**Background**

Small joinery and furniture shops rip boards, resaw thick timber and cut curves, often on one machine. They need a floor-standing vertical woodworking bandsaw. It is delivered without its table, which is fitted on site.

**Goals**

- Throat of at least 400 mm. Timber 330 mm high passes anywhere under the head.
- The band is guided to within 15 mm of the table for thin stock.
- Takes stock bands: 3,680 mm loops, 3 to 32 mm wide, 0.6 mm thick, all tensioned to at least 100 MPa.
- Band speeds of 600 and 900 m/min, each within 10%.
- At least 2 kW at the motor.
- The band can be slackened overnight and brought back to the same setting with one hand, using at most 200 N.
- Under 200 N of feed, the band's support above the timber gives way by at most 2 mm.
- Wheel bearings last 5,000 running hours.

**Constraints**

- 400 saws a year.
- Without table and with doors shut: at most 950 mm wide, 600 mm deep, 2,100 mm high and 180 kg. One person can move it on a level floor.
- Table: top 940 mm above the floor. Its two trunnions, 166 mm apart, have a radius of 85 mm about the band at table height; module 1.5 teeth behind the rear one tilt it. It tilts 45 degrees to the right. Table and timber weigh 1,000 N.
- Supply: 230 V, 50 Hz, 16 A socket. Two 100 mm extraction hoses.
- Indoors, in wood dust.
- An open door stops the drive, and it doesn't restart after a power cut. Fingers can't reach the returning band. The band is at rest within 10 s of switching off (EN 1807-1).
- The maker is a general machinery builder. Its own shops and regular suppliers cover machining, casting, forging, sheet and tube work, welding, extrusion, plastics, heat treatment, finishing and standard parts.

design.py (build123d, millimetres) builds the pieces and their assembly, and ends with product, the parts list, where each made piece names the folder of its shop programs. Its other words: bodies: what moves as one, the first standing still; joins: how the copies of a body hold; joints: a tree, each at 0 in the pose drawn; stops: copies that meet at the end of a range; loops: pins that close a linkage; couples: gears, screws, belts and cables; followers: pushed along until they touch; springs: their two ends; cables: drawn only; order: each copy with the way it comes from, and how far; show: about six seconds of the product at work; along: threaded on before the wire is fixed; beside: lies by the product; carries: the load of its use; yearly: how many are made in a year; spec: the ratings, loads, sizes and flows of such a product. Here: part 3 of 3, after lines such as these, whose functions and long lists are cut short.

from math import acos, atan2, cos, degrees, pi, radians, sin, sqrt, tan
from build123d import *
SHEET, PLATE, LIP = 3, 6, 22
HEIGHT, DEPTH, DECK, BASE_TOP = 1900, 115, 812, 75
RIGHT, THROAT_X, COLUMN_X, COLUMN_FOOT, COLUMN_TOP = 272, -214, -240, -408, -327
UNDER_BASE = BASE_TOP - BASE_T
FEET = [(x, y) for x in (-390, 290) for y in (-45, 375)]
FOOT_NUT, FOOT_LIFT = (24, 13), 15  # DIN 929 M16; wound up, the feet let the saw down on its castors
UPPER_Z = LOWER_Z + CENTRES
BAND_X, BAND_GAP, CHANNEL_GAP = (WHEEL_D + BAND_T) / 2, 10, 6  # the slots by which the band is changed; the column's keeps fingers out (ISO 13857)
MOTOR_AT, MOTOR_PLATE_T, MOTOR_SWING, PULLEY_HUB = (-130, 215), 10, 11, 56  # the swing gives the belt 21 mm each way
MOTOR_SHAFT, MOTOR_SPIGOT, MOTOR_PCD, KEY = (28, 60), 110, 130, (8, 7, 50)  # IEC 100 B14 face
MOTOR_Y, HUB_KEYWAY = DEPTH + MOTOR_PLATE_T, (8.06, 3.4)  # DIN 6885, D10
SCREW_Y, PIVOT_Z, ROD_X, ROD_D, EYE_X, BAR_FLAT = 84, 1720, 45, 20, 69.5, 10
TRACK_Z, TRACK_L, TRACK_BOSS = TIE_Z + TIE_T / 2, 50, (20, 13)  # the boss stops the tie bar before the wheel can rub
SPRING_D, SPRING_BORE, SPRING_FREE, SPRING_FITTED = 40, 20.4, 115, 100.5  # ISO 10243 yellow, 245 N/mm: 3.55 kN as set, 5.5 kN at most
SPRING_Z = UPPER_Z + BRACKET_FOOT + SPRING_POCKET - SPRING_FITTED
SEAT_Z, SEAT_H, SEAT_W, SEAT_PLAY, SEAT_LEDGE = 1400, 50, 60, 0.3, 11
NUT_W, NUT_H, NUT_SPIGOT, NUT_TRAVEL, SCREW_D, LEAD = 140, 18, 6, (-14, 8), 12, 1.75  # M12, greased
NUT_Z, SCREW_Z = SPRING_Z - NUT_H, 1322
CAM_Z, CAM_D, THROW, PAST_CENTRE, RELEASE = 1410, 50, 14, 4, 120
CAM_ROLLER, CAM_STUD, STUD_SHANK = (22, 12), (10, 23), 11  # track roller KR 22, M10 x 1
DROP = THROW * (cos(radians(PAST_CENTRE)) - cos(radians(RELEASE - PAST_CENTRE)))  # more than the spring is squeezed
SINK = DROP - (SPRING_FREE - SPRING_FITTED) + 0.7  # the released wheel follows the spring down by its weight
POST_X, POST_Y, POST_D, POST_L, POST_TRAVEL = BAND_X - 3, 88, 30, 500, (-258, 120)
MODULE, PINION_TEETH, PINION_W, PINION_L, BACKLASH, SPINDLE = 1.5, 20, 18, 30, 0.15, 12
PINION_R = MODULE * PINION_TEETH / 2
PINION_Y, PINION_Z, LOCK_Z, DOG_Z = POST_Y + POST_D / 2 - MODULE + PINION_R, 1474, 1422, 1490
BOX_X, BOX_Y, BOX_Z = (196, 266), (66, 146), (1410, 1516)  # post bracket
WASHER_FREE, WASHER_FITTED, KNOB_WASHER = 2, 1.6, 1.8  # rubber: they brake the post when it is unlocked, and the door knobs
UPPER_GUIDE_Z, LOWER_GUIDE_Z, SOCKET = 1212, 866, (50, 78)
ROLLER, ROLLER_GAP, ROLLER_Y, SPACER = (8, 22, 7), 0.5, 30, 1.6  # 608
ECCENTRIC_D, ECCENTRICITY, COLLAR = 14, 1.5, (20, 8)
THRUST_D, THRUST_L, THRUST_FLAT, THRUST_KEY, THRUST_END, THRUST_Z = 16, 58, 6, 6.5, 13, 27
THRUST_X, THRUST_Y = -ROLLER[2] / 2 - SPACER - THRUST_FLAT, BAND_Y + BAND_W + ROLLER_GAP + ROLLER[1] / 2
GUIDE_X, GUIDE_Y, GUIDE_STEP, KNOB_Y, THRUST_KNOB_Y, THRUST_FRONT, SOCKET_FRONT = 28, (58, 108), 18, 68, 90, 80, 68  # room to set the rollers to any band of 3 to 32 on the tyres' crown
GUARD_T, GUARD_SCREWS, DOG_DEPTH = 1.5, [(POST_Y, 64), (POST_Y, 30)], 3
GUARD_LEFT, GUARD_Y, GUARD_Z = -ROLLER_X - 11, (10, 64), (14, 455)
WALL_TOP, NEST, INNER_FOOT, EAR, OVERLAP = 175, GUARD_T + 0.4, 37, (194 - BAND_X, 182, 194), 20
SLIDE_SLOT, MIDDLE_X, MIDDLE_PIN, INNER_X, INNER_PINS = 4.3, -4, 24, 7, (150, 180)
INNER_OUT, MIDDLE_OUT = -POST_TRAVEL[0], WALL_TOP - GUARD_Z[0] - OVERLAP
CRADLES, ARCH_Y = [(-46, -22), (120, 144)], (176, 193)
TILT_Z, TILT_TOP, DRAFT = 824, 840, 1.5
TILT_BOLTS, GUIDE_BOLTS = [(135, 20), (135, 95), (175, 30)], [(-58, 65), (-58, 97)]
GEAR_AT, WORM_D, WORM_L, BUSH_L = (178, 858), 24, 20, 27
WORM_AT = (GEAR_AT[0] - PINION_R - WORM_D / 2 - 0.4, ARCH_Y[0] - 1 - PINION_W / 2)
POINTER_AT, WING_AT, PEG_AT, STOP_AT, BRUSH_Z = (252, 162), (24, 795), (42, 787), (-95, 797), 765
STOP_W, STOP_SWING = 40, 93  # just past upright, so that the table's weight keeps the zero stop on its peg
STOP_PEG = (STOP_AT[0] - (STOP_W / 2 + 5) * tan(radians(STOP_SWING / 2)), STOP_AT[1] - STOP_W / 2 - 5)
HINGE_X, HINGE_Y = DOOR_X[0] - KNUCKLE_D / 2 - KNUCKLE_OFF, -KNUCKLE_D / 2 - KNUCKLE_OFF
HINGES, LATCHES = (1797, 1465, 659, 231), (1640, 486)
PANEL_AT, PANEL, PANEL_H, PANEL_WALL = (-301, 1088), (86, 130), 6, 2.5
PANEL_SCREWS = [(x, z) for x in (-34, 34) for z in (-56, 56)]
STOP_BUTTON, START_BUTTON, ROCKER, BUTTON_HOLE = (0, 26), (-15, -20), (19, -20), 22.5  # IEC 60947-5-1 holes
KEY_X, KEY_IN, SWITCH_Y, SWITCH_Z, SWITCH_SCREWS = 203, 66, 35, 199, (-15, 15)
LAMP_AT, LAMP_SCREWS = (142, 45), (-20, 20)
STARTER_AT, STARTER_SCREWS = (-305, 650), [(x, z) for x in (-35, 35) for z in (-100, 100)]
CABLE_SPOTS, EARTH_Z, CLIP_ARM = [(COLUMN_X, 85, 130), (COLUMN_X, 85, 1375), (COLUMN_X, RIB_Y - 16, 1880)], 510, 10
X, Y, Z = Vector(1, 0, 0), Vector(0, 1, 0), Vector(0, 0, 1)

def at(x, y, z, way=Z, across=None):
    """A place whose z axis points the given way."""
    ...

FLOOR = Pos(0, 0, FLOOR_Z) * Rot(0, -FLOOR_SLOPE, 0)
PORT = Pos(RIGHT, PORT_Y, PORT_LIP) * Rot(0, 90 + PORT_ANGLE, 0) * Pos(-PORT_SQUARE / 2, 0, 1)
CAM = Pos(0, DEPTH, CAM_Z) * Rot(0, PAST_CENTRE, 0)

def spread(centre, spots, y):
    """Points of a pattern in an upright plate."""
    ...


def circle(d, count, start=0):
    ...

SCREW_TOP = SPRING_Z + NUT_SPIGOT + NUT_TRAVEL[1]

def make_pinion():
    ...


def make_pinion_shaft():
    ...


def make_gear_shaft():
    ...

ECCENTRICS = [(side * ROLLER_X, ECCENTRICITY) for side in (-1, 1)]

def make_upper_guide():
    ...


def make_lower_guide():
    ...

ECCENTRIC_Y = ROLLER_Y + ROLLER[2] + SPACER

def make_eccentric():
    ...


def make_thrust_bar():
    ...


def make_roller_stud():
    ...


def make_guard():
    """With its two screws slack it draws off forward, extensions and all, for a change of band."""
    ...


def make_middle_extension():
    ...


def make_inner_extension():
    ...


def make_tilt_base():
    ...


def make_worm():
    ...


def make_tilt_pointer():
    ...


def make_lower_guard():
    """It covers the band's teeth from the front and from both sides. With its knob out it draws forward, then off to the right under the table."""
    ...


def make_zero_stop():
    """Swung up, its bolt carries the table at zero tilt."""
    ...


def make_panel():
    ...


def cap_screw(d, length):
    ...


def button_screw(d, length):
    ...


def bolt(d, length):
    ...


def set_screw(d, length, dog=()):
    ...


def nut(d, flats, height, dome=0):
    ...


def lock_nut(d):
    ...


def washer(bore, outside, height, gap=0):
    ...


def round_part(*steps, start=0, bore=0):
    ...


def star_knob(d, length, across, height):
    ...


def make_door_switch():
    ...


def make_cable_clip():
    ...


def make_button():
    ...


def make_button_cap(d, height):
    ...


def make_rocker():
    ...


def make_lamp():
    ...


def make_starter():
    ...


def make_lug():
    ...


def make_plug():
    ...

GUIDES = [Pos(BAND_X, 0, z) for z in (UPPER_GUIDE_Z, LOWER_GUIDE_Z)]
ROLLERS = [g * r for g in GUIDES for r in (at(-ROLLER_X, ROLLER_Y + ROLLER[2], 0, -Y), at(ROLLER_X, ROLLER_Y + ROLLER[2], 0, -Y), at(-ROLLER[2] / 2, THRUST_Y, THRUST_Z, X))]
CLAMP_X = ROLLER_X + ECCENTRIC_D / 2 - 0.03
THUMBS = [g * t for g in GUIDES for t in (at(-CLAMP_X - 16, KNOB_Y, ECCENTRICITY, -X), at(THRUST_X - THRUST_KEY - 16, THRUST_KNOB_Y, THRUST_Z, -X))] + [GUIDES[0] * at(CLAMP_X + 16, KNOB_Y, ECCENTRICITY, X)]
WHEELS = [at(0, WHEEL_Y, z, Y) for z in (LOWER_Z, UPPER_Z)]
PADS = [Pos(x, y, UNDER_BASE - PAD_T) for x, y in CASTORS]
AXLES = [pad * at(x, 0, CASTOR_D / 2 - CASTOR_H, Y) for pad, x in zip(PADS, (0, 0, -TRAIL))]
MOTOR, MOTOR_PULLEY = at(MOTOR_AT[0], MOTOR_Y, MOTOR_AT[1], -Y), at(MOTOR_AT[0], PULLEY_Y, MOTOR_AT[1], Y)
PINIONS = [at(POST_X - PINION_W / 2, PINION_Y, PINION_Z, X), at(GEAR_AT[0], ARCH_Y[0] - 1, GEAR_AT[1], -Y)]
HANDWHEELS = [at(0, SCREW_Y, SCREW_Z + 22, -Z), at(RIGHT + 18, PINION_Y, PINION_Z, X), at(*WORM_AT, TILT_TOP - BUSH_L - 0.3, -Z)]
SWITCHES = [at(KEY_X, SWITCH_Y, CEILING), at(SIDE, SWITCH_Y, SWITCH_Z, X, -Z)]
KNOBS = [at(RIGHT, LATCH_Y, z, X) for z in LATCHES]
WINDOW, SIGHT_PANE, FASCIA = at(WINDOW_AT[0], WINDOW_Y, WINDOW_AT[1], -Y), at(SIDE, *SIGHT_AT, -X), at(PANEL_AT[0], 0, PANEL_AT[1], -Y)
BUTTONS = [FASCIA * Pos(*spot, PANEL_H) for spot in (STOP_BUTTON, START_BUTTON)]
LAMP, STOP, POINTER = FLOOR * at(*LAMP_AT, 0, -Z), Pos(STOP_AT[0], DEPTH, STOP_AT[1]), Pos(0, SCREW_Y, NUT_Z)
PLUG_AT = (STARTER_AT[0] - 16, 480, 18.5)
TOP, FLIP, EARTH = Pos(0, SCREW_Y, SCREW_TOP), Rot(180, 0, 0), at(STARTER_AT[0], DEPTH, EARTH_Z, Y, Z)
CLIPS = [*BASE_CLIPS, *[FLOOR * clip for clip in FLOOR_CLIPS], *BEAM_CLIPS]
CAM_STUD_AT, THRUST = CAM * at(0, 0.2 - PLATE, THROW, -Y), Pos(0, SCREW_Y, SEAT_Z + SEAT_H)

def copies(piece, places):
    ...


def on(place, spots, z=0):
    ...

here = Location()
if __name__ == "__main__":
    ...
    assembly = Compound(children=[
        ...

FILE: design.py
        at(POST_X - POST_D / 2 + 3.7 - 25, POST_Y, DOG_Z, -X) * set_screw(8, 25, dog=(5.5, 4)),  # Dog screw-1
        at(BOX_X[0], POST_Y, DOG_Z, -X) * nut(8, 13, 6.8),  # Dog nut-1
        at(POST_X + POST_D / 2 - 0.03 + 40, POST_Y, LOCK_Z, X) * star_knob(8, 40, 32, 18),  # Lock knob-1
        *copies(make_pinion(), PINIONS),  # Pinion

        *copies(set_screw(5, 6), [g * at(SPINDLE / 2 + 5.98, 0, (PINION_W + PINION_L) / 2, X) for g in PINIONS]),  # Pinion screw

        PINIONS[0] * Pos(0, 0, PINION_L - 0.2) * washer(12.5, 20, WASHER_FREE),  # Drag washer-1
        at(BOX_X[0] + 3, PINION_Y, PINION_Z, X) * make_pinion_shaft(),  # Pinion shaft-1
        GUIDES[0] * make_upper_guide(),  # Upper guide-1
        at(POST_X - POST_D / 2 + DOG_DEPTH - 12, POST_Y, UPPER_GUIDE_Z + GUARD_SCREWS[0][1], -X) * set_screw(8, 12, dog=(5.5, 4)),  # Socket screw-1
        GUIDES[1] * make_lower_guide(),  # Lower guide-1
        *copies(make_eccentric(), [g * at(x, ECCENTRIC_Y, z, Y) for g in GUIDES for x, z in ECCENTRICS]),  # Eccentric
        *copies(make_thrust_bar(), [g * at(THRUST_X, THRUST_Y, THRUST_Z, Y) for g in GUIDES]),  # Thrust bar
        *copies(make_roller_stud(), ROLLERS),  # Roller stud
        *copies(washer(13.1, *ROLLER[1:]), ROLLERS),  # Roller
        *copies(washer(ROLLER[0], 12.5, ROLLER[2]), ROLLERS),  # Roller inner
        *copies(washer(6.4, 12, SPACER), [r * Pos(0, 0, -SPACER) for r in ROLLERS]),  # Roller washer
        *copies(round_part((6, 16), (12, 10), (24, 5), start=-16), THUMBS),  # Thumb screw
        GUIDES[1] * at(CLAMP_X + 10, KNOB_Y, ECCENTRICITY, X) * cap_screw(6, 10),  # Low clamp screw-1
        GUIDES[0] * make_guard(),  # Guard-1
        GUIDES[0] * make_middle_extension(),  # Middle extension-1
        GUIDES[0] * make_inner_extension(),  # Inner extension-1
        GUIDES[0] * at(MIDDLE_X, GUARD_Y[0] + NEST, MIDDLE_PIN, -Y) * round_part((3, 3), (4, 2), (8, 1.5), start=-3),  # Middle screw-1
        *copies(round_part((3, 3), (4, 4), (8, 1.5), start=-3), [GUIDES[0] * at(INNER_X, GUARD_Y[0] + 2 * NEST, z, -Y) for z in INNER_PINS]),  # Inner screw
        GUIDES[0] * at(GUIDE_STEP + GUARD_T, *GUARD_SCREWS[0], X) * button_screw(8, 20),  # Post screw-1
        GUIDES[0] * at(GUIDE_STEP + GUARD_T, *GUARD_SCREWS[1], X) * button_screw(5, 12),  # Guard screw-1
        *copies(cap_screw(6, 20), on(Pos(BAND_X, 0), GUIDE_BOLTS, TILT_TOP + 8)),  # Guide screw

        here * make_tilt_base(),  # Tilt base-1
        *copies(washer(10.5, 20, 2), on(here, TILT_BOLTS, TILT_TOP)),  # Tilt washer
        *copies(bolt(10, 30), on(here, TILT_BOLTS, TILT_TOP + 2)),  # Tilt bolt
        at(GEAR_AT[0], CRADLES[1][0] + 2, GEAR_AT[1], Y) * make_gear_shaft(),  # Gear shaft-1
        Pos(*WORM_AT, GEAR_AT[1]) * make_worm(),  # Worm-1
        Pos(*WORM_AT, TILT_TOP) * round_part((18.04, BUSH_L), (24, 3), start=-BUSH_L, bore=SPINDLE),  # Worm bush-1
        Pos(*POINTER_AT, TILT_TOP) * make_tilt_pointer(),  # Tilt pointer-1
        *copies(button_screw(5, 12), on(Pos(*POINTER_AT), [(-7, 0), (7, 0)], TILT_TOP + 1.5)),  # Tilt pointer screw
        here * make_lower_guard(),  # Lower guard-1
        at(RIGHT, *PEG_AT, X) * cap_screw(3, 5),  # Guard peg-1
        at(RIGHT + GUARD_T, *WING_AT, X) * star_knob(6, 10, 30, 16),  # Guard knob-1
        STOP * make_zero_stop(),  # Zero stop-1
        at(STOP_PEG[0], DEPTH, STOP_PEG[1], Y) * cap_screw(6, 10),  # Zero peg-1
        STOP * at(0, SHEET, 0, Y) * button_screw(8, 20),  # Zero stop screw-1
        STOP * at(0, -PLATE, 0, -Y) * lock_nut(8),  # Zero stop nut-1
        STOP * at(-105, 17, 0, -X) * bolt(6, 20),  # Zero bolt-1
        *copies(nut(6, 10, 5.2), [STOP * at(-95, 17, 0, -X), STOP * at(-95 + SHEET, 17, 0, X)]),  # Zero nut

        FASCIA * make_panel(),  # Panel-1
        *copies(button_screw(3, 10), on(FASCIA, PANEL_SCREWS, PANEL_H)),  # Panel screw
        BUTTONS[0] * make_button(),  # Stop button-1
        BUTTONS[0] * make_button_cap(38, 9),  # Stop cap-1
        BUTTONS[1] * make_button(),  # Start button-1
        BUTTONS[1] * make_button_cap(27, 3),  # Start cap-1
        *copies(washer(22, 29, 6), [b * Pos(0, 0, -PANEL_WALL - 6) for b in BUTTONS]),  # Button nut
        FASCIA * Pos(*ROCKER, PANEL_H) * Rot(0, 0, 90) * make_rocker(),  # Lamp switch-1
        LAMP * make_lamp(),  # Lamp-1
        *copies(button_screw(4, 12), [LAMP * FLIP * Pos(x, 0, SHEET) for x in LAMP_SCREWS]),  # Lamp screw
        *copies(make_door_switch(), SWITCHES),  # Door switch
        *copies(button_screw(4, 12), [s * Pos(x, 0, SHEET) for s in SWITCHES for x in SWITCH_SCREWS]),  # Switch screw
        at(STARTER_AT[0], DEPTH, STARTER_AT[1], Y) * make_starter(),  # Starter-1
        *copies(round_part((5, 15)), [at(*s, Y) for s in spread(STARTER_AT, STARTER_SCREWS, DEPTH - SHEET)]),  # Starter stud
        *copies(lock_nut(5), [at(*s, Y) for s in spread(STARTER_AT, STARTER_SCREWS, DEPTH + 3)]),  # Starter nut
        at(STARTER_AT[0], DEPTH, STARTER_AT[1], Y) * round_part((25.4, 5), (31, 2), start=-5, bore=20),  # Starter grommet-1
        EARTH * Pos(0, 0, -SHEET) * round_part((5, 15)),  # Earth stud-1
        EARTH * washer(5.3, 10, 0.6),  # Earth washer-1
        EARTH * Pos(0, 0, 0.6) * make_lug(),  # Earth lug-1
        EARTH * Pos(0, 0, 1.4) * lock_nut(5),  # Earth nut-1
        *copies(round_part((16.4, 6), (21, 2), start=-6, bore=10), [at(*spot, X) for spot in CABLE_SPOTS]),  # Grommet
        *copies(make_cable_clip(), CLIPS),  # Cable clip
        *copies(button_screw(4, 6), [clip * Pos(0, 0, 1.2) for clip in CLIPS]),  # Clip screw
        at(*PLUG_AT, Y) * make_plug(),  # Mains plug-1
    ])


# ---- The product

def names(text):
    """Copies from a list such as "Rib 1-2, Roof, Knuckle 3"."""
    found = []
    for item in text.split(", "):
        piece, _, numbers = item.rpartition(" ") if item[-1].isdigit() else (item, "", "1")
        first, _, last = numbers.partition("-")
        found += [f"{piece}-{k}" for k in range(int(first), int(last or first) + 1)]
    return found


def made(material, finish, text):
    return {name: {"folder": name.lower().replace(" ", "_"), "material": material, "finish": finish} for name in text.split(", ")}


def standard(size, text):
    return {name: {"bought": size} for name in text.split(", ")}


def bought(name, material, finish, *threads, **more):
    return {"bought": name, "material": material, "finish": finish, "threads": list(threads), **more}


def thread(d, start, end, male=True, pitch=None):
    start, end = [p if isinstance(p, tuple) else (0, 0, p) for p in (start, end)]
    return {"male": male, "d": d, "pitch": pitch or {3: 0.5, 4: 0.7, 6: 1, 8: 1.25, 10: 1.5, 12: 1.75, 16: 2}[d], "from": start, "to": end}


def joined(kind, first, others):
    return [[names(first)[0], other, kind] for other in names(others)]


def paired(kind, firsts, seconds):
    return [[a, b, kind] for a, b in zip(names(firsts), names(seconds))]


def put(text, way=Z, travel=60, **more):
    return {"put": [text] if text[0] == "@" else names(text), **(more or {"from": way, "travel": travel})}


def group(name, first, *steps, way=Z, travel=150, **more):
    return [{"group": name, "steps": [{"put": names(first)}, *steps]}, put("@" + name, way, travel, **more)]


def joint(name, kind, base, place, axis, limits=None, **more):
    return {"name": name, "type": kind, "on": base, "moves": name, "at": place, "axis": axis, **({"range": limits} if limits else {}), **more}


PAINT, STEEL, BLACK = "#e6e7e4 paint", "zinc steel", "black plastic"
PIECES = {
    **made("mild steel S235", PAINT, "Base plate, Skirt, Castor pad, Column front, Column back, Column cap, Band channel, Lower back, Upright, Shaft boss, Lower side, Sill, Deck, Deck pad, "
           "Upper back, Tracking boss, Cam housing, Rib, Head beam, Beam end, Seat guide, Upper side, Post hood, Roof, Housing floor, Port hood, Spigot, Grille, Knuckle, Catch pin, Key bracket, Motor plate, Guard, Lower guard"),
    **made("steel DC01", PAINT, "Upper door, Lower door, Port funnel"),
    **made("mild steel S235", STEEL, "Shaft cap, Brush bracket, Tie bar, Pointer, Cam cover, Tilt pointer, Zero stop, Middle extension, Inner extension"), **made("structural steel S355", STEEL, "Lever"),
    **made("free-cutting steel 11SMnPb30", STEEL, "Hinge pin, Pivot bar"),
    **made("free-cutting steel 11SMnPb30", "blackened steel", "Eccentric, Thrust bar, Roller stud, Pinion shaft, Gear shaft, Outer spacer, Inner spacer"),
    **made("steel C45", "steel", "Upper shaft, Lower shaft, Guide rod, Tension screw, Seat, Cam, Post, Pinion, Worm"),
    **made("aluminium AlSi7Mg", "aluminium", "Wheel, Wheel pulley"),
    **made("cast iron", "cast iron", "Motor pulley, Wheel bracket, Tension nut"),
    **made("cast iron", PAINT, "Tilt base"),
    **made("aluminium 6061-T6", "aluminium", "Post bracket, Upper guide, Lower guide"),
    **made("aluminium 5052-H32", "aluminium", "Scale"),
    **made("ABS", BLACK, "Bezel"), **made("ABS V0", BLACK, "Panel"), **made("PA6", "light grey plastic", "Door knob"),
    **made("PC", "clear", "Door pane, Side pane"),
    **standard("ISO4762 M6x10", "Castor screw, Brush bracket screw, Low clamp screw, Zero peg"), **standard("ISO4762 M5x12", "Stop screw"), **standard("ISO4762 M6x20", "Guide screw, Cam screw"),
    **standard("ISO4762 M8x25", "Shaft screw, Tie screw"), **standard("ISO4762 M8x20", "Pulley screw"), **standard("ISO10642 M8x20", "Motor screw"),
    **standard("ISO7380 M4x8", "Pointer screw, Key screw"), **standard("ISO7380 M4x6", "Clip screw"), **standard("ISO7380 M3x10", "Panel screw"), **standard("ISO7380 M4x10", "Brush screw, Scale screw"), **standard("ISO7380 M4x12", "Pane screw, Switch screw, Lamp screw"),
    **standard("STUD M5x15", "Starter stud, Earth stud"), **standard("ISO4762 M3x5", "Guard peg"), **standard("ISO7380 M5x12", "Guard screw, Tilt pointer screw"),
    **standard("ISO7380 M8x20", "Bracket screw, Post screw, Zero stop screw"), **standard("TAPPING 2.2x6.5", "Bezel screw"),
    **standard("ISO4017 M6x20", "Zero bolt"), **standard("ISO4017 M10x30", "Tilt bolt, Motor bolt"),
    **standard("ISO4026 M5x6", "Pinion screw"), **standard("ISO4026 M6x8", "Handwheel screw"), **standard("ISO4026 M6x10", "Jack screw"),
    **standard("ISO4026 M8x10", "Pulley set screw, Lever set screw"), **standard("ISO4026 M10x16", "Aiming screw, Shaft set screw"),
    **standard("ISO10511 M4", "Pane nut"), **standard("ISO7040 M5", "Starter nut, Earth nut"), **standard("ISO7040 M8", "Zero stop nut"), **standard("ISO4032 M8", "Dog nut"), **standard("ISO4032 M6", "Zero nut"), **standard("ISO4032 M12", "Eye nut"),
    **standard("CLINCH M6", "Knob nut"),
    **standard("DIN1587 M12", "Eye cap nut"), **standard("DIN1587 M16", "Foot cap nut"), **standard("DIN315 M10", "Tracking lock"),
    **standard("ISO7089 M6", "Roller washer"), **standard("ISO7089 M10", "Motor washer, Tilt washer"), **standard("DIN137 M8", "Pulley lock washer"),
    **standard("DIN6799 12", "Screw clip"), **standard("BEARING 608", "Roller, Roller inner"), **standard("SWITCH rocker", "Lamp switch"),
    **dict.fromkeys(["Bearing outer", "Bearing inner"], bought("ball bearing 6206-2RS", "steel", "steel")),
    **dict.fromkeys(["Castor", "Castor wheel"], bought("fixed machine castor, steel wheel 45 mm, 150 kg", "steel", STEEL)),
    **dict.fromkeys(["Swivel plate", "Swivel fork", "Swivel wheel"], bought("swivel machine castor, steel wheel 45 mm, 150 kg", "steel", STEEL)),
    **dict.fromkeys(["Thrust washer", "Thrust race"], bought("needle thrust bearing AXK 1528 with two AS 1528 washers", "steel", "steel")),
    "Cam stud": bought(roller := "needle track roller KR 22, sealed", "steel", "steel", thread(CAM_STUD[0], -STUD_SHANK, -CAM_STUD[1], pitch=1)),
    "Cam roller": bought(roller, "steel", "steel"),
    "Cam bush": bought("PTFE-lined bush ISO 3547 50 x 55 x 20", "bronze", "bronze"),
    "Cover bush": bought("PTFE-lined bush ISO 3547 20 x 23 x 10", "bronze", "bronze"),
    "Foot nut": bought("weld nut DIN 929 M16", "steel", PAINT, thread(16, 0, FOOT_NUT[1], False)),
    "Motor nut": bought("weld nut DIN 929 M10", "steel", PAINT, thread(10, 0, 8, False)),
    "Motor": bought(motor := "induction motor IEC 100L B14, 230 V 2200 W 1400 rpm, with 8 Nm spring-applied brake and hand release", "aluminium", "dark grey paint", *[thread(8, (x, y, 0), (x, y, -16), False) for x, y in circle(MOTOR_PCD, 4, 45)], grams=25000),
    "Motor shaft": bought(motor, "steel", "steel"),
    "Key": bought("parallel key DIN 6885 A 8 x 7 x 50", "steel", "steel"),
    "Belt": bought("cogged V-belt XPA 1250", "rubber", "black rubber"),
    "Band": bought("bandsaw blade 3680 x 25 x 0.6, 2 TPI, hardened teeth", "spring steel", "steel", flexible=True),
    "Tyre": bought("crowned bandsaw tyre 18 inch", "rubber", "black rubber"),
    "Spring": bought("die spring ISO 10243 40 x 115, extra heavy, free length 115, 245 N/mm", "spring steel", "yellow paint", grams=480),
    "Bore clip": bought("circlip DIN 472 62 x 2", "spring steel", "blackened steel", flexible=True),
    "Shaft clip": bought("circlip DIN 471 30 x 1.5", "spring steel", "blackened steel", flexible=True),
    "Friction washer": bought("rubber washer 8.4 x 16 x 2", "rubber NBR", "black rubber"),
    "Drag washer": bought("rubber washer 12.5 x 20 x 2", "rubber NBR", "black rubber"),
    "Bearing shim": bought("shim ring DIN 988 30 x 40 x 2", "steel", "steel"),
    "Stop washer": bought("washer DIN 440 M5", "steel", STEEL),
    "Worm bush": bought("sintered bronze flanged bush 12 x 18 x 30", "bronze", "bronze"),
    "Foot": bought("levelling foot M16 x 76, 60 across, for an 8 mm Allen key", "steel", STEEL, thread(16, 16, 92)),
    "Eye bolt": bought("eye bolt DIN 444 M12 x 45", "steel", STEEL, thread(12, 13, 44)),
    "Shoulder screw": bought("shoulder screw ISO 7379 8 x 10", "steel", "blackened steel", thread(6, 0, -11)),
    "Dog screw": bought("dog-point set screw ISO 4028 M8 x 25", "steel", "blackened steel", thread(8, 0, -21)),
    "Socket screw": bought("dog-point set screw ISO 4028 M8 x 12", "steel", "blackened steel", thread(8, 0, -8)),
    "Middle screw": bought("low-head shoulder screw 4 x 2, M3", "steel", STEEL, thread(3, 0, -3)),
    "Inner screw": bought("low-head shoulder screw 4 x 4, M3", "steel", STEEL, thread(3, 0, -3)),
    "Drive screw": bought("dog-point set screw ISO 4028 M6 x 10", "steel", "blackened steel", thread(6, 0, -6.8)),
    "Thumb screw": bought("knurled thumb screw DIN 464 M6 x 16", "steel", STEEL, thread(6, 0, -16)),
    "Tracking knob": bought("star knob 50 with screw M10 x 50", "steel", BLACK, thread(10, 0, -TRACK_L), grams=60),
    "Lock knob": bought("star knob 32 with screw M8 x 40", "steel", BLACK, thread(8, 0, -40), grams=30),
    "Guard knob": bought("star knob 30 with screw M6 x 10", "steel", BLACK, thread(6, 0, -10), grams=15),
    "Tension handwheel": bought("spoked handwheel 125, bore 12", "aluminium", "aluminium", thread(6, (6, 0, 7), (14, 0, 7), False)),
    "Handwheel": bought("spoked handwheel 85, bore 12", "aluminium", "aluminium", thread(6, (6, 0, 7), (14, 0, 7), False)),
    "Lever grip": bought("push-on grip 95 for an 18 mm bar", "rubber", "black rubber"),
    "Motor handle": bought("fixed handle 95 with stud M8", "steel", BLACK, thread(8, 0, -9), grams=90),
    "Brush": bought("wheel brush 40 x 30", "PA6", BLACK, *[thread(4, (x, 0, 0), (x, 0, -10), False) for x in (-10, 10)]),
    "Upper seal": bought("foam edge trim, 2.2 m", "foam", "black rubber"),
    "Lower seal": bought("foam edge trim, 2.5 m", "foam", "black rubber"),
    "Roof plug": bought("blanking plug 12", "rubber", "black rubber"),
    "Grommet": bought("cable grommet 16", "rubber", "black rubber"),
    "Cable clip": bought("P-clip for a 7 mm cable", "PA6", BLACK),
    "Starter grommet": bought("cable grommet 25", "rubber", "black rubber"),
    "Stop button": bought(stop := "mushroom stop switch 22 mm, normally closed, 230 V", "PA6", BLACK, thread(22, 0, -45, pitch=1.5)),
    "Stop cap": bought(stop, "PA6", "red plastic"),
    "Start button": bought(start := "start push switch 22 mm, normally open, 230 V", "PA6", BLACK, thread(22, 0, -45, pitch=1.5)),
    "Start cap": bought(start, "PA6", "green plastic"),
    "Button nut": bought("ring nut M22 x 1.5", "PA6", BLACK, thread(22, 0, 6, False, 1.5)),
    "Lamp": bought("LED work lamp 230 V 3 W with driver", "PC", "white plastic", *[thread(4, (x, 0, 0), (x, 0, 10), False) for x in LAMP_SCREWS]),
    "Door switch": bought("key-operated door switch 230 V", "PA6", "red plastic", *[thread(4, (x, 0, 0), (x, 0, -10), False) for x in SWITCH_SCREWS]),
    "Switch key": bought("actuator key, sold with the door switch", "steel", STEEL),
    "Starter": bought("motor starter 230 V 2200 W: contactor, 14 A overload relay and control fuse in a box with cord glands", "ABS V0", "grey plastic", grams=1100),
    "Earth washer": bought("serrated lock washer DIN 6798 A 5.3", "steel", STEEL),
    "Earth lug": bought("crimp ring lug M5 for the earth wire", "copper", "tin"),
    "Mains plug": bought("earthed mains plug 230 V 16 A", "PVC", BLACK),
}

for name, threads in {
    "Tension screw": [thread(SCREW_D, NUT_Z + NUT_TRAVEL[0] + 4 - SCREW_Z, SCREW_TOP - SCREW_Z)], "Tension nut": [thread(SCREW_D, 0, NUT_H + NUT_SPIGOT, False)],
    "Tracking boss": [thread(10, 0, TRACK_BOSS[1], False)], "Guide rod": [thread(12, 162.5, 179)], "Pivot bar": [thread(12, (BAR_FLAT, 0, z), (-14, 0, z), False) for z in (-ROD_X, ROD_X)],
    "Roller stud": [thread(6, -11.8, -1.8)], "Eccentric": [thread(6, (0, ECCENTRICITY, 0), (0, ECCENTRICITY, 15), False)], "Thrust bar": [thread(6, (THRUST_FLAT, 0, 0), (-THRUST_KEY, 0, 0), False)],
}.items():
    PIECES[name]["threads"] = threads

BODIES = {
    "motor": "Motor shaft, Key, Motor pulley, Pulley set screw",
    "lower wheel": "Wheel 1, Tyre 1, Bearing outer 1-2, Bore clip 1, Outer spacer, Wheel pulley, Pulley lock washer 1-3, Pulley screw 1-3",
    "upper wheel": "Wheel 2, Tyre 2, Bearing outer 3-4, Bore clip 2",
    "carriage": "Pivot bar, Guide rod 1-2, Tie bar, Tie screw 1-2",
    "wheel bracket": "Wheel bracket, Upper shaft, Shaft set screw, Bearing inner 3-4, Bearing shim, Shaft clip 2, Scale, Scale screw 1-2",
    "tracking": "Tracking knob", "tracking lock": "Tracking lock",
    "release": "Cam, Cam stud, Lever, Lever grip, Lever set screw", "cam roller": "Cam roller", "seat": "Seat, Thrust washer",
    "tension": "Tension screw, Thrust race, Screw clip, Stop washer, Stop screw, Tension handwheel, Drive screw",
    "nut": "Tension nut, Pointer, Pointer screw 1-2, Spring",
    "post": "Post, Upper guide, Eccentric 1-2, Thrust bar 1, Roller stud 1-3, Roller inner 1-3, Roller washer 1-3, Thumb screw 1-2, Thumb screw 5, Socket screw, Guard, Post screw, Guard screw",
    "inner extension": "Inner extension, Inner screw 1-2", "middle extension": "Middle extension, Middle screw",
    "post wheel": "Pinion shaft, Pinion 1, Pinion screw 1, Handwheel 1, Handwheel screw 1", "post lock": "Lock knob",
    "tilt wheel": "Worm, Handwheel 2, Handwheel screw 2", "tilt gear": "Gear shaft, Pinion 2, Pinion screw 2",
    "upper door": "Upper door, Upper seal, Knuckle 5-6, Hinge pin 1, Catch pin 1, Key bracket 1, Switch key 1, Key screw 1-2, Door pane, Bezel, Bezel screw 1-4",
    "lower door": "Lower door, Lower seal, Knuckle 7-8, Hinge pin 3, Catch pin 2, Key bracket 2, Switch key 2, Key screw 3-4",
    "zero stop": "Zero stop, Zero bolt, Zero nut 1-2", "upper knob": "Door knob 1", "lower knob": "Door knob 2", "stop": "Stop cap", "start": "Start cap",
    **{f"roller {k}": f"Roller {k}" for k in range(1, 7)}, **{f"foot {k}": f"Foot {k}, Foot cap nut {k}" for k in range(1, 5)},
    "castor 1": "Castor wheel 1", "castor 2": "Castor wheel 2", "swivel": "Swivel fork", "castor 3": "Swivel wheel",
}


def axis_of(place):
    return Plane(place).z_dir


def wheel_steps(k):
    """Clip, bearings and tyre into wheel k."""
    rear, fore = [f"Bearing outer {n}, Bearing inner {n}" for n in (2 * k, 2 * k - 1)]
    return [put(f"Bore clip {k}", Y), put(rear, Y), put("Outer spacer, Inner spacer" if k == 1 else "Bearing shim", -Y), put(fore, -Y), put(f"Tyre {k}", -Y)]


def guide_steps(k):
    """Rollers and clamp screws onto guide k. Under the tilted table, a low head takes the place of the right thumb screw."""
    steps = []
    for n, holder in enumerate([f"Eccentric {2 * k - 1}", f"Eccentric {2 * k}", f"Thrust bar {k}"], 3 * k - 2):
        way = axis_of(ROLLERS[n - 1])
        steps += group(f"roller {n}", holder, put(f"Roller washer {n}", way), put(f"Roller {n}, Roller inner {n}", way), put(f"Roller stud {n}", way), way=-Y, travel=75)
    return [*steps, put(f"Thumb screw {2 * k - 1}-{2 * k}", -X, 20), put("Thumb screw 5" if k == 1 else "Low clamp screw", X, 20)]


def lead(*points, d=7):
    """A cable on the frame, through (point, direction) pairs."""
    return {"d": d, "finish": "black rubber", "through": [["frame", point, way] for point, way in points]}


SX, SZ = STARTER_AT
IN_STARTER, SLANT = ((SX, DEPTH, SZ), -Y), axis_of(PORT)
STOP_END, START_END, ROCKER_END = [(PANEL_AT[0] + x, y, PANEL_AT[1] + z) for (x, z), y in ((STOP_BUTTON, 39), (START_BUTTON, 39), (ROCKER, 11))]
RISER, GROMMETS = ((SX + 15, 70, SZ + 120), Z), [(spot, X) for spot in CABLE_SPOTS]
CLIPPED = [((clip * Pos(0, CLIP_ARM, 4.5)).position, Plane(clip).x_dir * way) for clip, way in zip(CLIPS, (1, 1, 1, 1, -1, -1, 1, 1))]

product = {
    "name": "Vertical woodworking bandsaw, 18 inch",
    "yearly": 400,
    "pieces": PIECES,
    # Set with their screws slack, then clamped, and listed with what carries them: the post bracket, the brush, the eccentrics (1.5 each way, and 11 back for narrow bands),
    # the thrust bars (9 forward for narrow bands, 7 back for wide ones) and the motor plate (swung to tighten the belt or shift it to the rear grooves)
    # The aiming screws, jack screws, roller studs and the extensions' screws have a locking patch on their threads
    "bodies": {"frame": ["Base plate-1"], **{body: names(text) for body, text in BODIES.items()}},
    "joins": [  # the welds are MIG fillets, stitched on the long seams
        *joined("weld", "Base plate", "Foot nut 1-4, Skirt, Castor pad 1-3, Column front, Column back, Lower back, Lower side, Sill"),
        *joined("weld", "Column front", "Column back, Column cap, Lower back, Upper back, Roof, Knuckle 1-4"),
        *joined("weld", "Lower back", "Motor nut, Upright, Shaft boss, Lower side, Deck, Spigot 2"),
        *joined("weld", "Deck", "Lower side, Deck pad, Band channel"),
        *joined("weld", "Upper back", "Tracking boss, Cam housing, Rib 1-2, Seat guide, Upper side, Post hood, Roof, Housing floor"),
        *joined("weld", "Upper side", "Post hood, Roof"), *joined("weld", "Band channel", "Housing floor"), *joined("weld", "Upright", "Shaft boss, Base plate, Deck"),
        *joined("weld", "Head beam", "Upper back, Column front, Roof, Rib 1-2, Beam end"), *joined("weld", "Beam end", "Upper back, Roof"), *joined("weld", "Column back", "Column cap"),
        *joined("weld", "Port hood", "Lower side, Port funnel"), *joined("weld", "Spigot 1", "Port funnel, Grille 1"), *joined("weld", "Spigot 2", "Grille 2"),
        *joined("weld", "Upper door", "Knuckle 5-6, Catch pin 1, Key bracket 1"), *joined("weld", "Lower door", "Knuckle 7-8, Catch pin 2, Key bracket 2"),
        *paired("glue", "Upper door, Lower door, Wheel 1-2", "Upper seal, Lower seal, Tyre 1-2"),
        *paired("rests", "Hinge pin 1-4", "Knuckle 5, Knuckle 2, Knuckle 7, Knuckle 4"),
        *joined("press", "Wheel 1", "Bearing outer 1-2"), *joined("press", "Wheel 2", "Bearing outer 3-4"),
        *paired("press", "Wheel bracket, Tilt base, Lever, Upper side, Lower side, Lower side", "Upper shaft, Worm bush, Lever grip, Knob nut 1-3"),
        *joined("press", "Column back", "Starter stud 1-4, Earth stud"), *paired("press", "Cam housing, Cam cover", "Cam bush, Cover bush"),
        # Plugs and grommets also have a lip behind the sheet
        *joined("press", "Roof", "Roof plug 1-2"), *joined("press", "Column front", "Grommet 1-3"), *joined("press", "Column back", "Starter grommet"),
        *paired("snap", "Bore clip 1-2, Shaft clip 1-2, Screw clip, Lamp switch", "Wheel 1-2, Lower shaft, Upper shaft, Tension screw, Panel"),
    ],
    "joints": [
        joint("motor", "hinge", "frame", MOTOR.position, Y),
        joint("lower wheel", "hinge", "frame", WHEELS[0].position, Y),
        joint("tracking", "screw", "frame", (ROD_X, DEPTH, TRACK_Z), -Y, [-480, 1080], pitch=1.5, after={"tracking lock": 1260}, holds_by=["Tracking lock-1", "Tracking boss-1"]),
        joint("tracking lock", "screw", "tracking", (ROD_X, DEPTH, TRACK_Z), Y, [0, 2160], pitch=1.5),
        joint("carriage", "hinge", "frame", (0, SCREW_Y, PIVOT_Z), X, [-1.55, 0.66]),
        joint("wheel bracket", "slide", "carriage", (0, SCREW_Y, UPPER_Z), Z, [-22, 8]),
        joint("upper wheel", "hinge", "wheel bracket", WHEELS[1].position, Y),
        joint("release", "hinge", "frame", CAM.position, -Y, [0, RELEASE], after={"wheel bracket": -SINK}),  # the wheel sinks in the lever's last third, not before it
        joint("cam roller", "hinge", "release", CAM_STUD_AT.position, Y),
        joint("seat", "slide", "frame", (0, SCREW_Y, SEAT_Z), Z, [-DROP - 0.1, 0.1]),
        joint("tension", "hinge", "seat", (0, SCREW_Y, SEAT_Z), -Z, [360 * s / LEAD for s in NUT_TRAVEL]),
        joint("nut", "slide", "seat", (0, SCREW_Y, NUT_Z), Z, NUT_TRAVEL),
        joint("post lock", "screw", "frame", (RIGHT, POST_Y, LOCK_Z), X, [0, 360], pitch=1.25),  # this knob and the tracking knob can be screwed right out
        joint("post wheel", "hinge", "frame", PINIONS[0].position, -X, [degrees(s / PINION_R) for s in POST_TRAVEL], after={"post lock": 180}, holds_by=["Lock knob-1", "Post-1"]),
        joint("post", "slide", "frame", (POST_X, POST_Y, LOCK_Z), Z, POST_TRAVEL, holds_by=["Lock knob-1", "Post-1"]),
        joint("inner extension", "slide", "post", (GUIDES[0] * Pos(INNER_X, GUARD_Y[0], INNER_PINS[0])).position, Z, [0, INNER_OUT + 1]),
        joint("middle extension", "slide", "post", (GUIDES[0] * Pos(MIDDLE_X, GUARD_Y[0], MIDDLE_PIN)).position, Z, [0, MIDDLE_OUT + 1]),
        joint("tilt wheel", "hinge", "frame", HANDWHEELS[2].position, Z),
        joint("tilt gear", "hinge", "frame", PINIONS[1].position, Y),  # runs free until the table's toothed trunnion lies on it
        joint("zero stop", "hinge", "frame", STOP.position, Y, [0, STOP_SWING], holds_by=["Zero stop screw-1", "Zero stop-1"]),
        *[joint(f"{end} knob", "hinge", "frame", KNOBS[k].position, X, holds_by=[f"Friction washer-{k + 1}", f"Door knob-{k + 1}"]) for k, end in enumerate(("upper", "lower"))],
        *[joint(f"{end} door", "hinge", "frame", (HINGE_X, HINGE_Y, z), -Z, [0, swing], after={f"{end} knob": 180}) for end, z, swing in (("upper", HINGES[0], 155), ("lower", HINGES[2], 134))],
        *[joint(name, "slide", "frame", b.position, Y, [0, 4]) for name, b in zip(("stop", "start"), BUTTONS)],
        *[joint(f"roller {k}", "hinge", "post" if k < 4 else "frame", r.position, axis_of(r)) for k, r in enumerate(ROLLERS, 1)],
        joint("swivel", "hinge", "frame", PADS[2].position, Z),
        *[joint(f"castor {k}", "hinge", "swivel" if k == 3 else "frame", axle.position, Y) for k, axle in enumerate(AXLES, 1)],
        *[joint(f"foot {k}", "screw", "frame", (x, y, UNDER_BASE), Z, [0, 360 * FOOT_LIFT / 2], pitch=2) for k, (x, y) in enumerate(FEET, 1)],
    ],
    "stops": [
        *[{"joint": "release", "at": a, "between": ["Lever-1", "Cam housing-1"]} for a in (0, RELEASE)],
        *[{"joint": f"{name} extension", "at": 0, "between": [f"{name.title()} screw-1", "Guard-1"]} for name in ("inner", "middle")],
        *[{"joint": "zero stop", "at": a, "between": ["Zero stop-1", "Zero peg-1"]} for a in (0, STOP_SWING)],
        *[{"joint": "post", "at": s, "between": ["Post-1", "Dog screw-1"]} for s in POST_TRAVEL],
        *[{"joint": "nut", "at": s, "between": ["Tension nut-1", stop]} for s, stop in zip(NUT_TRAVEL, ("Tension screw-1", "Stop washer-1"))],
    ],
    "couples": [
        {"follows": "lower wheel", "drive": "motor", "between": ["Wheel pulley-1", "Motor pulley-1"], "belt": "Belt-1"},
        {"follows": "upper wheel", "drive": "lower wheel", "between": ["Tyre-2", "Tyre-1"], "belt": "Band-1"},
        {"follows": "nut", "drive": "tension", "ratio": LEAD / 360, "between": ["Tension nut-1", "Tension screw-1"]},
        {"follows": "post", "drive": "post wheel", "ratio": radians(PINION_R), "between": ["Post-1", "Pinion-1"]},
        {"follows": "tilt gear", "drive": "tilt wheel", "ratio": -1 / PINION_TEETH, "between": ["Pinion-2", "Worm-1"]},
    ],
    "loops": [{"between": ["seat", "cam roller"], "type": "slot", "at": (CAM * Pos(0, -12, THROW)).position, "axis": Y, "along": X}],
    "followers": [
        {"joint": "inner extension", "between": ["Inner extension-1", "Housing floor-1"], "toward": -1},
        {"joint": "middle extension", "between": ["Middle extension-1", "Inner screw-2"], "toward": -1},
        {"joint": "carriage", "between": ["Tie bar-1", "Tracking knob-1"], "toward": 1},
        {"joint": "wheel bracket", "between": ["Tyre-2", "Band-1"], "toward": 1},  # against the band while the spring is squeezed; once slack it rides on the spring
    ],
    "springs": [{"copy": "Spring-1", "from": ["nut", (0, SCREW_Y, SPRING_Z)], "to": ["wheel bracket", (0, SCREW_Y, SPRING_Z + SPRING_FITTED)]}],
    # Mains and motor cords have three cores, and the 7 mm leads two. The contactor's coil lies in series with the stop button, the start
    # button (bridged by its hold-in contact) and both door switches; the lamp has its own switch. A lead is drawn as one strand
    "cables": [
        lead((PLUG_AT, -Y), ((SX - 16, 415, 95), (0, -1, 1)), ((SX - 16, 165, 300), Z), ((SX - 16, 165, SZ - 110), Z), d=10),
        lead(((SX + 16, 165, SZ - 110), -Z), ((MOTOR_AT[0] - 75, MOTOR_Y + 110, MOTOR_AT[1] + 125), X), d=10),
        {**lead(((SX, 125, SZ - 88), -Z), ((SX, DEPTH + 3, EARTH_Z + 16), -Z), d=3), "finish": "green rubber"},
        lead(IN_STARTER, RISER, (STOP_END, -Y)), lead((STOP_END, Y), (START_END, -Y), d=3), lead(IN_STARTER, RISER, (START_END, -Y)),
        lead(IN_STARTER, RISER, ((SX + 25, 60, 1780), Z), GROMMETS[2], *CLIPPED[6:], ((KEY_X, SWITCH_Y + 15, CABLE_SPOTS[2][2]), -Y)),
        lead(IN_STARTER, ((SX, 70, 300), -Z), GROMMETS[0], *CLIPPED[:3], ((240, SWITCH_Y, SWITCH_Z - 22), Z)),
        lead(IN_STARTER, RISER, (ROCKER_END, -Y)),
        lead((ROCKER_END, Y), GROMMETS[1], *CLIPPED[3:6], (LAMP.position + Z * 14, -Z)),
    ],
    "order": [
        {"put": ["Base plate-1"]}, put("Foot nut 1-4", -Z), put("Skirt", -Z), put("Castor pad 1-3", -Z),
        put("Column front", -Y), *group("column back", "Column back", put("Starter stud 1-4, Earth stud", -Y), way=Y), put("Column cap"),
        *group("lower back", "Lower back", put("Upright", -Y), put("Shaft boss", Y, 80), put("Spigot 2", Y), put("Grille 2", Y), way=Y), put("Motor nut", -Y),
        *group("lower side", "Lower side", put("Knob nut 2-3", -X), way=X), put("Sill", -Y), put("Band channel", X), put("Deck"), put("Deck pad"),
        *group("upper back", "Upper back", put("Head beam", -Y), put("Beam end", X), put("Rib 1-2", -Y), put("Seat guide", -Y), put("Tracking boss", -Y), put("Cam housing", Y), way=Y),
        put("Housing floor", -Y, 120), *group("upper side", "Upper side", put("Knob nut 1", -X), way=X), put("Post hood", Y), put("Roof"), put("Knuckle 1-4", -Y),
        *group("port", "Port hood", put("Port funnel", SLANT), put("Spigot 1", SLANT), put("Grille 1", SLANT), way=X),
        *[put(f"Castor {k}, Castor wheel {k}", -Z) for k in (1, 2)], put("Swivel plate, Swivel fork, Swivel wheel", -Z), put("Castor screw 1-12", -Z), put("Foot 1-4", -Z, 100), put("Foot cap nut 1-4"),
        put("Roof plug 1-2"), put("Grommet 1-3", path=[10 * X, -150 * Y]),
        put("Cable clip 1-3"), put("Clip screw 1-3"), put("Cable clip 4-6", axis_of(FLOOR)), put("Clip screw 4-6", axis_of(FLOOR)), put("Cable clip 7-8", path=[-30 * Y, -40 * Z, -100 * Y]), put("Clip screw 7-8", -Y, 100),

        put("Lower shaft", -Y, 100), put("Shaft cap", Y), put("Shaft screw", Y), *[put(f"Aiming screw {k}", way, 20) for k, way in enumerate((Z, X, -Z, -X), 1)],
        *group("motor", "Motor, Motor shaft", put("Key", X), put("Motor plate", -Y), put("Motor screw 1-4", -Y), put("Motor pulley", -Y), put("Pulley set screw", X), put("Motor handle", Y), way=Y),
        put("Motor washer 1-3", Y, 20), put("Motor bolt 1-3", Y, 40),
        *group("lower wheel", "Wheel 1", *wheel_steps(1), put("Wheel pulley", Y), put("Pulley lock washer 1-3", Y), put("Pulley screw 1-3", Y), way=-Y),
        put("Shaft clip 1", -Y), put("Belt", in_place="wound"),
        *group("brush", "Brush bracket", put("Brush", -Z), put("Brush screw 1-2"), path=[-40 * Y, -110 * X - 10 * Z, -100 * Y]), put("Brush bracket screw 1-2", -Y),

        *group("post", "Post bracket", put("Post", -Z, 360), put("Pinion 1", Y), put("Drag washer", Y), path=[-380 * Z, 200 * X]),
        put("Dog screw", path=[-25 * X, -120 * Y]), put("Dog nut", path=[-12 * X, -120 * Y]),
        put("Jack screw 1-4", Y), put("Bracket screw 1-4", Y), put("Pinion shaft", X, 120), put("Pinion screw 1", Y), put("Handwheel 1", X), put("Handwheel screw 1", Y, 12), put("Lock knob", X),
        put("Seat", path=[50 * Z, -150 * Y]), put("Thrust washer, Thrust race", -Y, 150),
        put("Tension screw", path=[135 * Z, -150 * Y]), put("Screw clip", path=[-16 * Y]), put("Tension handwheel", -Z), put("Drive screw", X, 12),
        *group("nut", "Tension nut", put("Pointer", -X), put("Pointer screw 1-2", -X), path=[34 * Z, -150 * Y]),  # the handwheel draws it onto the screw
        put("Stop washer"), put("Stop screw"), put("Spring", path=[26 * Z, -150 * Y]),
        put("Cam bush", Y), *group("cam", "Cam", put("Cam stud, Cam roller", -Y), way=Y, travel=80), put("Lever", axis_of(CAM * at(0, 0, 0, X))), put("Lever set screw", Y),
        *group("cam cover", "Cam cover", put("Cover bush", Y), way=Y), put("Cam screw 1-3", Y), put("Lever grip", axis_of(CAM * at(0, 0, 0, X))),
        *group("carriage", "Pivot bar", put("Guide rod 1-2", -Z), put("Wheel bracket", -Z, 120), put("Upper shaft", -Y), put("Shaft set screw", Z, 24), put("Tie bar", -Z), put("Tie screw 1-2", -Z),
               put("Scale", -X), put("Scale screw 1-2", -X), put("Eye bolt 1", -X), put("Eye bolt 2", X), put("Eye nut 1-2", Y), way=-Y),
        put("Eye cap nut 1-2", Y), *group("tracking", "Tracking knob", put("Tracking lock", -Y), way=Y),
        put("Side pane", -X, 20), put("Pane screw 1-2", X), put("Pane nut 1-2", path=[-25 * X, -120 * Y]), put("Door switch 1", path=[-25 * Z, -80 * Y]), put("Door switch 2", path=[-25 * X, -80 * Y]), put("Switch screw 1-2"), put("Switch screw 3-4", X),
        put("Lamp", -axis_of(FLOOR)), put("Lamp screw 1-2", path=[40 * axis_of(FLOOR), -80 * Y]),
        *group("upper wheel", "Wheel 2", *wheel_steps(2), way=-Y), put("Shaft clip 2", -Y),

        *group("tilt base", "Tilt base", put("Worm bush"), put("Worm", Z, 80), put("Handwheel 2", -Z), put("Handwheel screw 2", X, 12), put("Pinion 2", path=[8 * X, 60 * Z]), put("Gear shaft", Y, 80),
               put("Pinion screw 2", X, 15), put("Tilt pointer"), put("Tilt pointer screw 1-2")),
        put("Tilt washer 1-3"), put("Tilt bolt 1-3"), *group("lower guide", "Lower guide", *guide_steps(2)), put("Guide screw 1-2"),
        *group("upper guide", "Upper guide", *guide_steps(1), way=-Z), put("Socket screw", -X, 20), put("Band", in_place="wound"),
        *group("guard", "Guard", put("Middle extension", Y), put("Middle screw", -Y), put("Inner extension", Y), put("Inner screw 1-2", -Y), way=-Y),
        put("Post screw, Guard screw", X), put("Guard peg", X), put("Lower guard", path=[-30.5 * Y, 100 * X]), put("Guard knob", X),
        put("Zero peg", Y), put("Zero stop", Y), put("Zero stop screw", Y), put("Zero stop nut", path=[-20 * Y, -22 * Z - 60 * X, -120 * Y]), put("Zero nut 1", -X), put("Zero bolt", -X), put("Zero nut 2", path=[10 * X, 40 * Y]),

        *group("panel", "Panel", put("Stop button, Stop cap", -Y), put("Start button, Start cap", -Y), put("Button nut 1-2", Y), put("Lamp switch", -Y), way=-Y),
        put("Panel screw 1-4", -Y), put("Starter grommet", Y), put("Starter", Y), put("Earth washer", Y), put("Earth lug", Y), put("Starter nut 1-4, Earth nut", Y), put("Mains plug"),
        *group("upper door", "Upper door", put("Knuckle 5-6", -X), put("Catch pin 1", X), put("Key bracket 1", Y), put("Switch key 1", Y), put("Key screw 1-2", Y), put("Upper seal", Y), put("Door pane", -Y), put("Bezel", -Y), put("Bezel screw 1-4", Y), way=-Y),
        *group("lower door", "Lower door", put("Knuckle 7-8", -X), put("Catch pin 2", X), put("Key bracket 2", Y), put("Switch key 2", Y), put("Key screw 3-4", Y), put("Lower seal", Y), way=-Y),
        put("Hinge pin 1-4", Z, 80), put("Friction washer 1-2", X), put("Door knob 1-2", X), put("Shoulder screw 1-2", X),
    ],
    "show": [
        {"move": {"upper knob": 180, "lower knob": 180}, "seconds": 0.3}, {"move": {"upper door": 110, "lower door": 110}, "seconds": 0.8},
        {"move": {"release": RELEASE, "wheel bracket": -SINK}, "seconds": 0.5}, {"move": {"release": 0, "wheel bracket": 0}, "seconds": 0.5}, {"move": {"motor": 1200}, "seconds": 1.8, "steady": True},
        {"move": {"upper door": 0, "lower door": 0, "post lock": 180}, "seconds": 0.8}, {"move": {"upper knob": 0, "lower knob": 0, "post wheel": -760}, "seconds": 0.8},
        {"move": {"post lock": 0, "start": 4}, "light": True, "seconds": 0.3}, {"move": {"start": 0, "motor": 4800}, "seconds": 1.2, "steady": True},
    ],
    "beside": ["Mains plug-1"],
    "carries": [{"on": ["Tilt base-1"], "newtons": 1000}],  # table and timber

    "spec": {"size": [None, None, HEIGHT], "volts": 230, "watts": 2200, "work": [
        {"drive": "release", "by": "arm", "out": "seat", "travel": DROP, "newtons": 3550},
        {"drive": "tension", "by": "hand", "out": "nut", "travel": NUT_TRAVEL[1] - NUT_TRAVEL[0], "newtons": 3550},
        {"drive": "post wheel", "by": "hand", "out": "post", "travel": POST_TRAVEL[1] - POST_TRAVEL[0], "newtons": 45},
    ], "loads": [{"on": "Upper guide-1", "newtons": 200, "way": Y}, {"joint": "release", "newtons": 300}]},
}
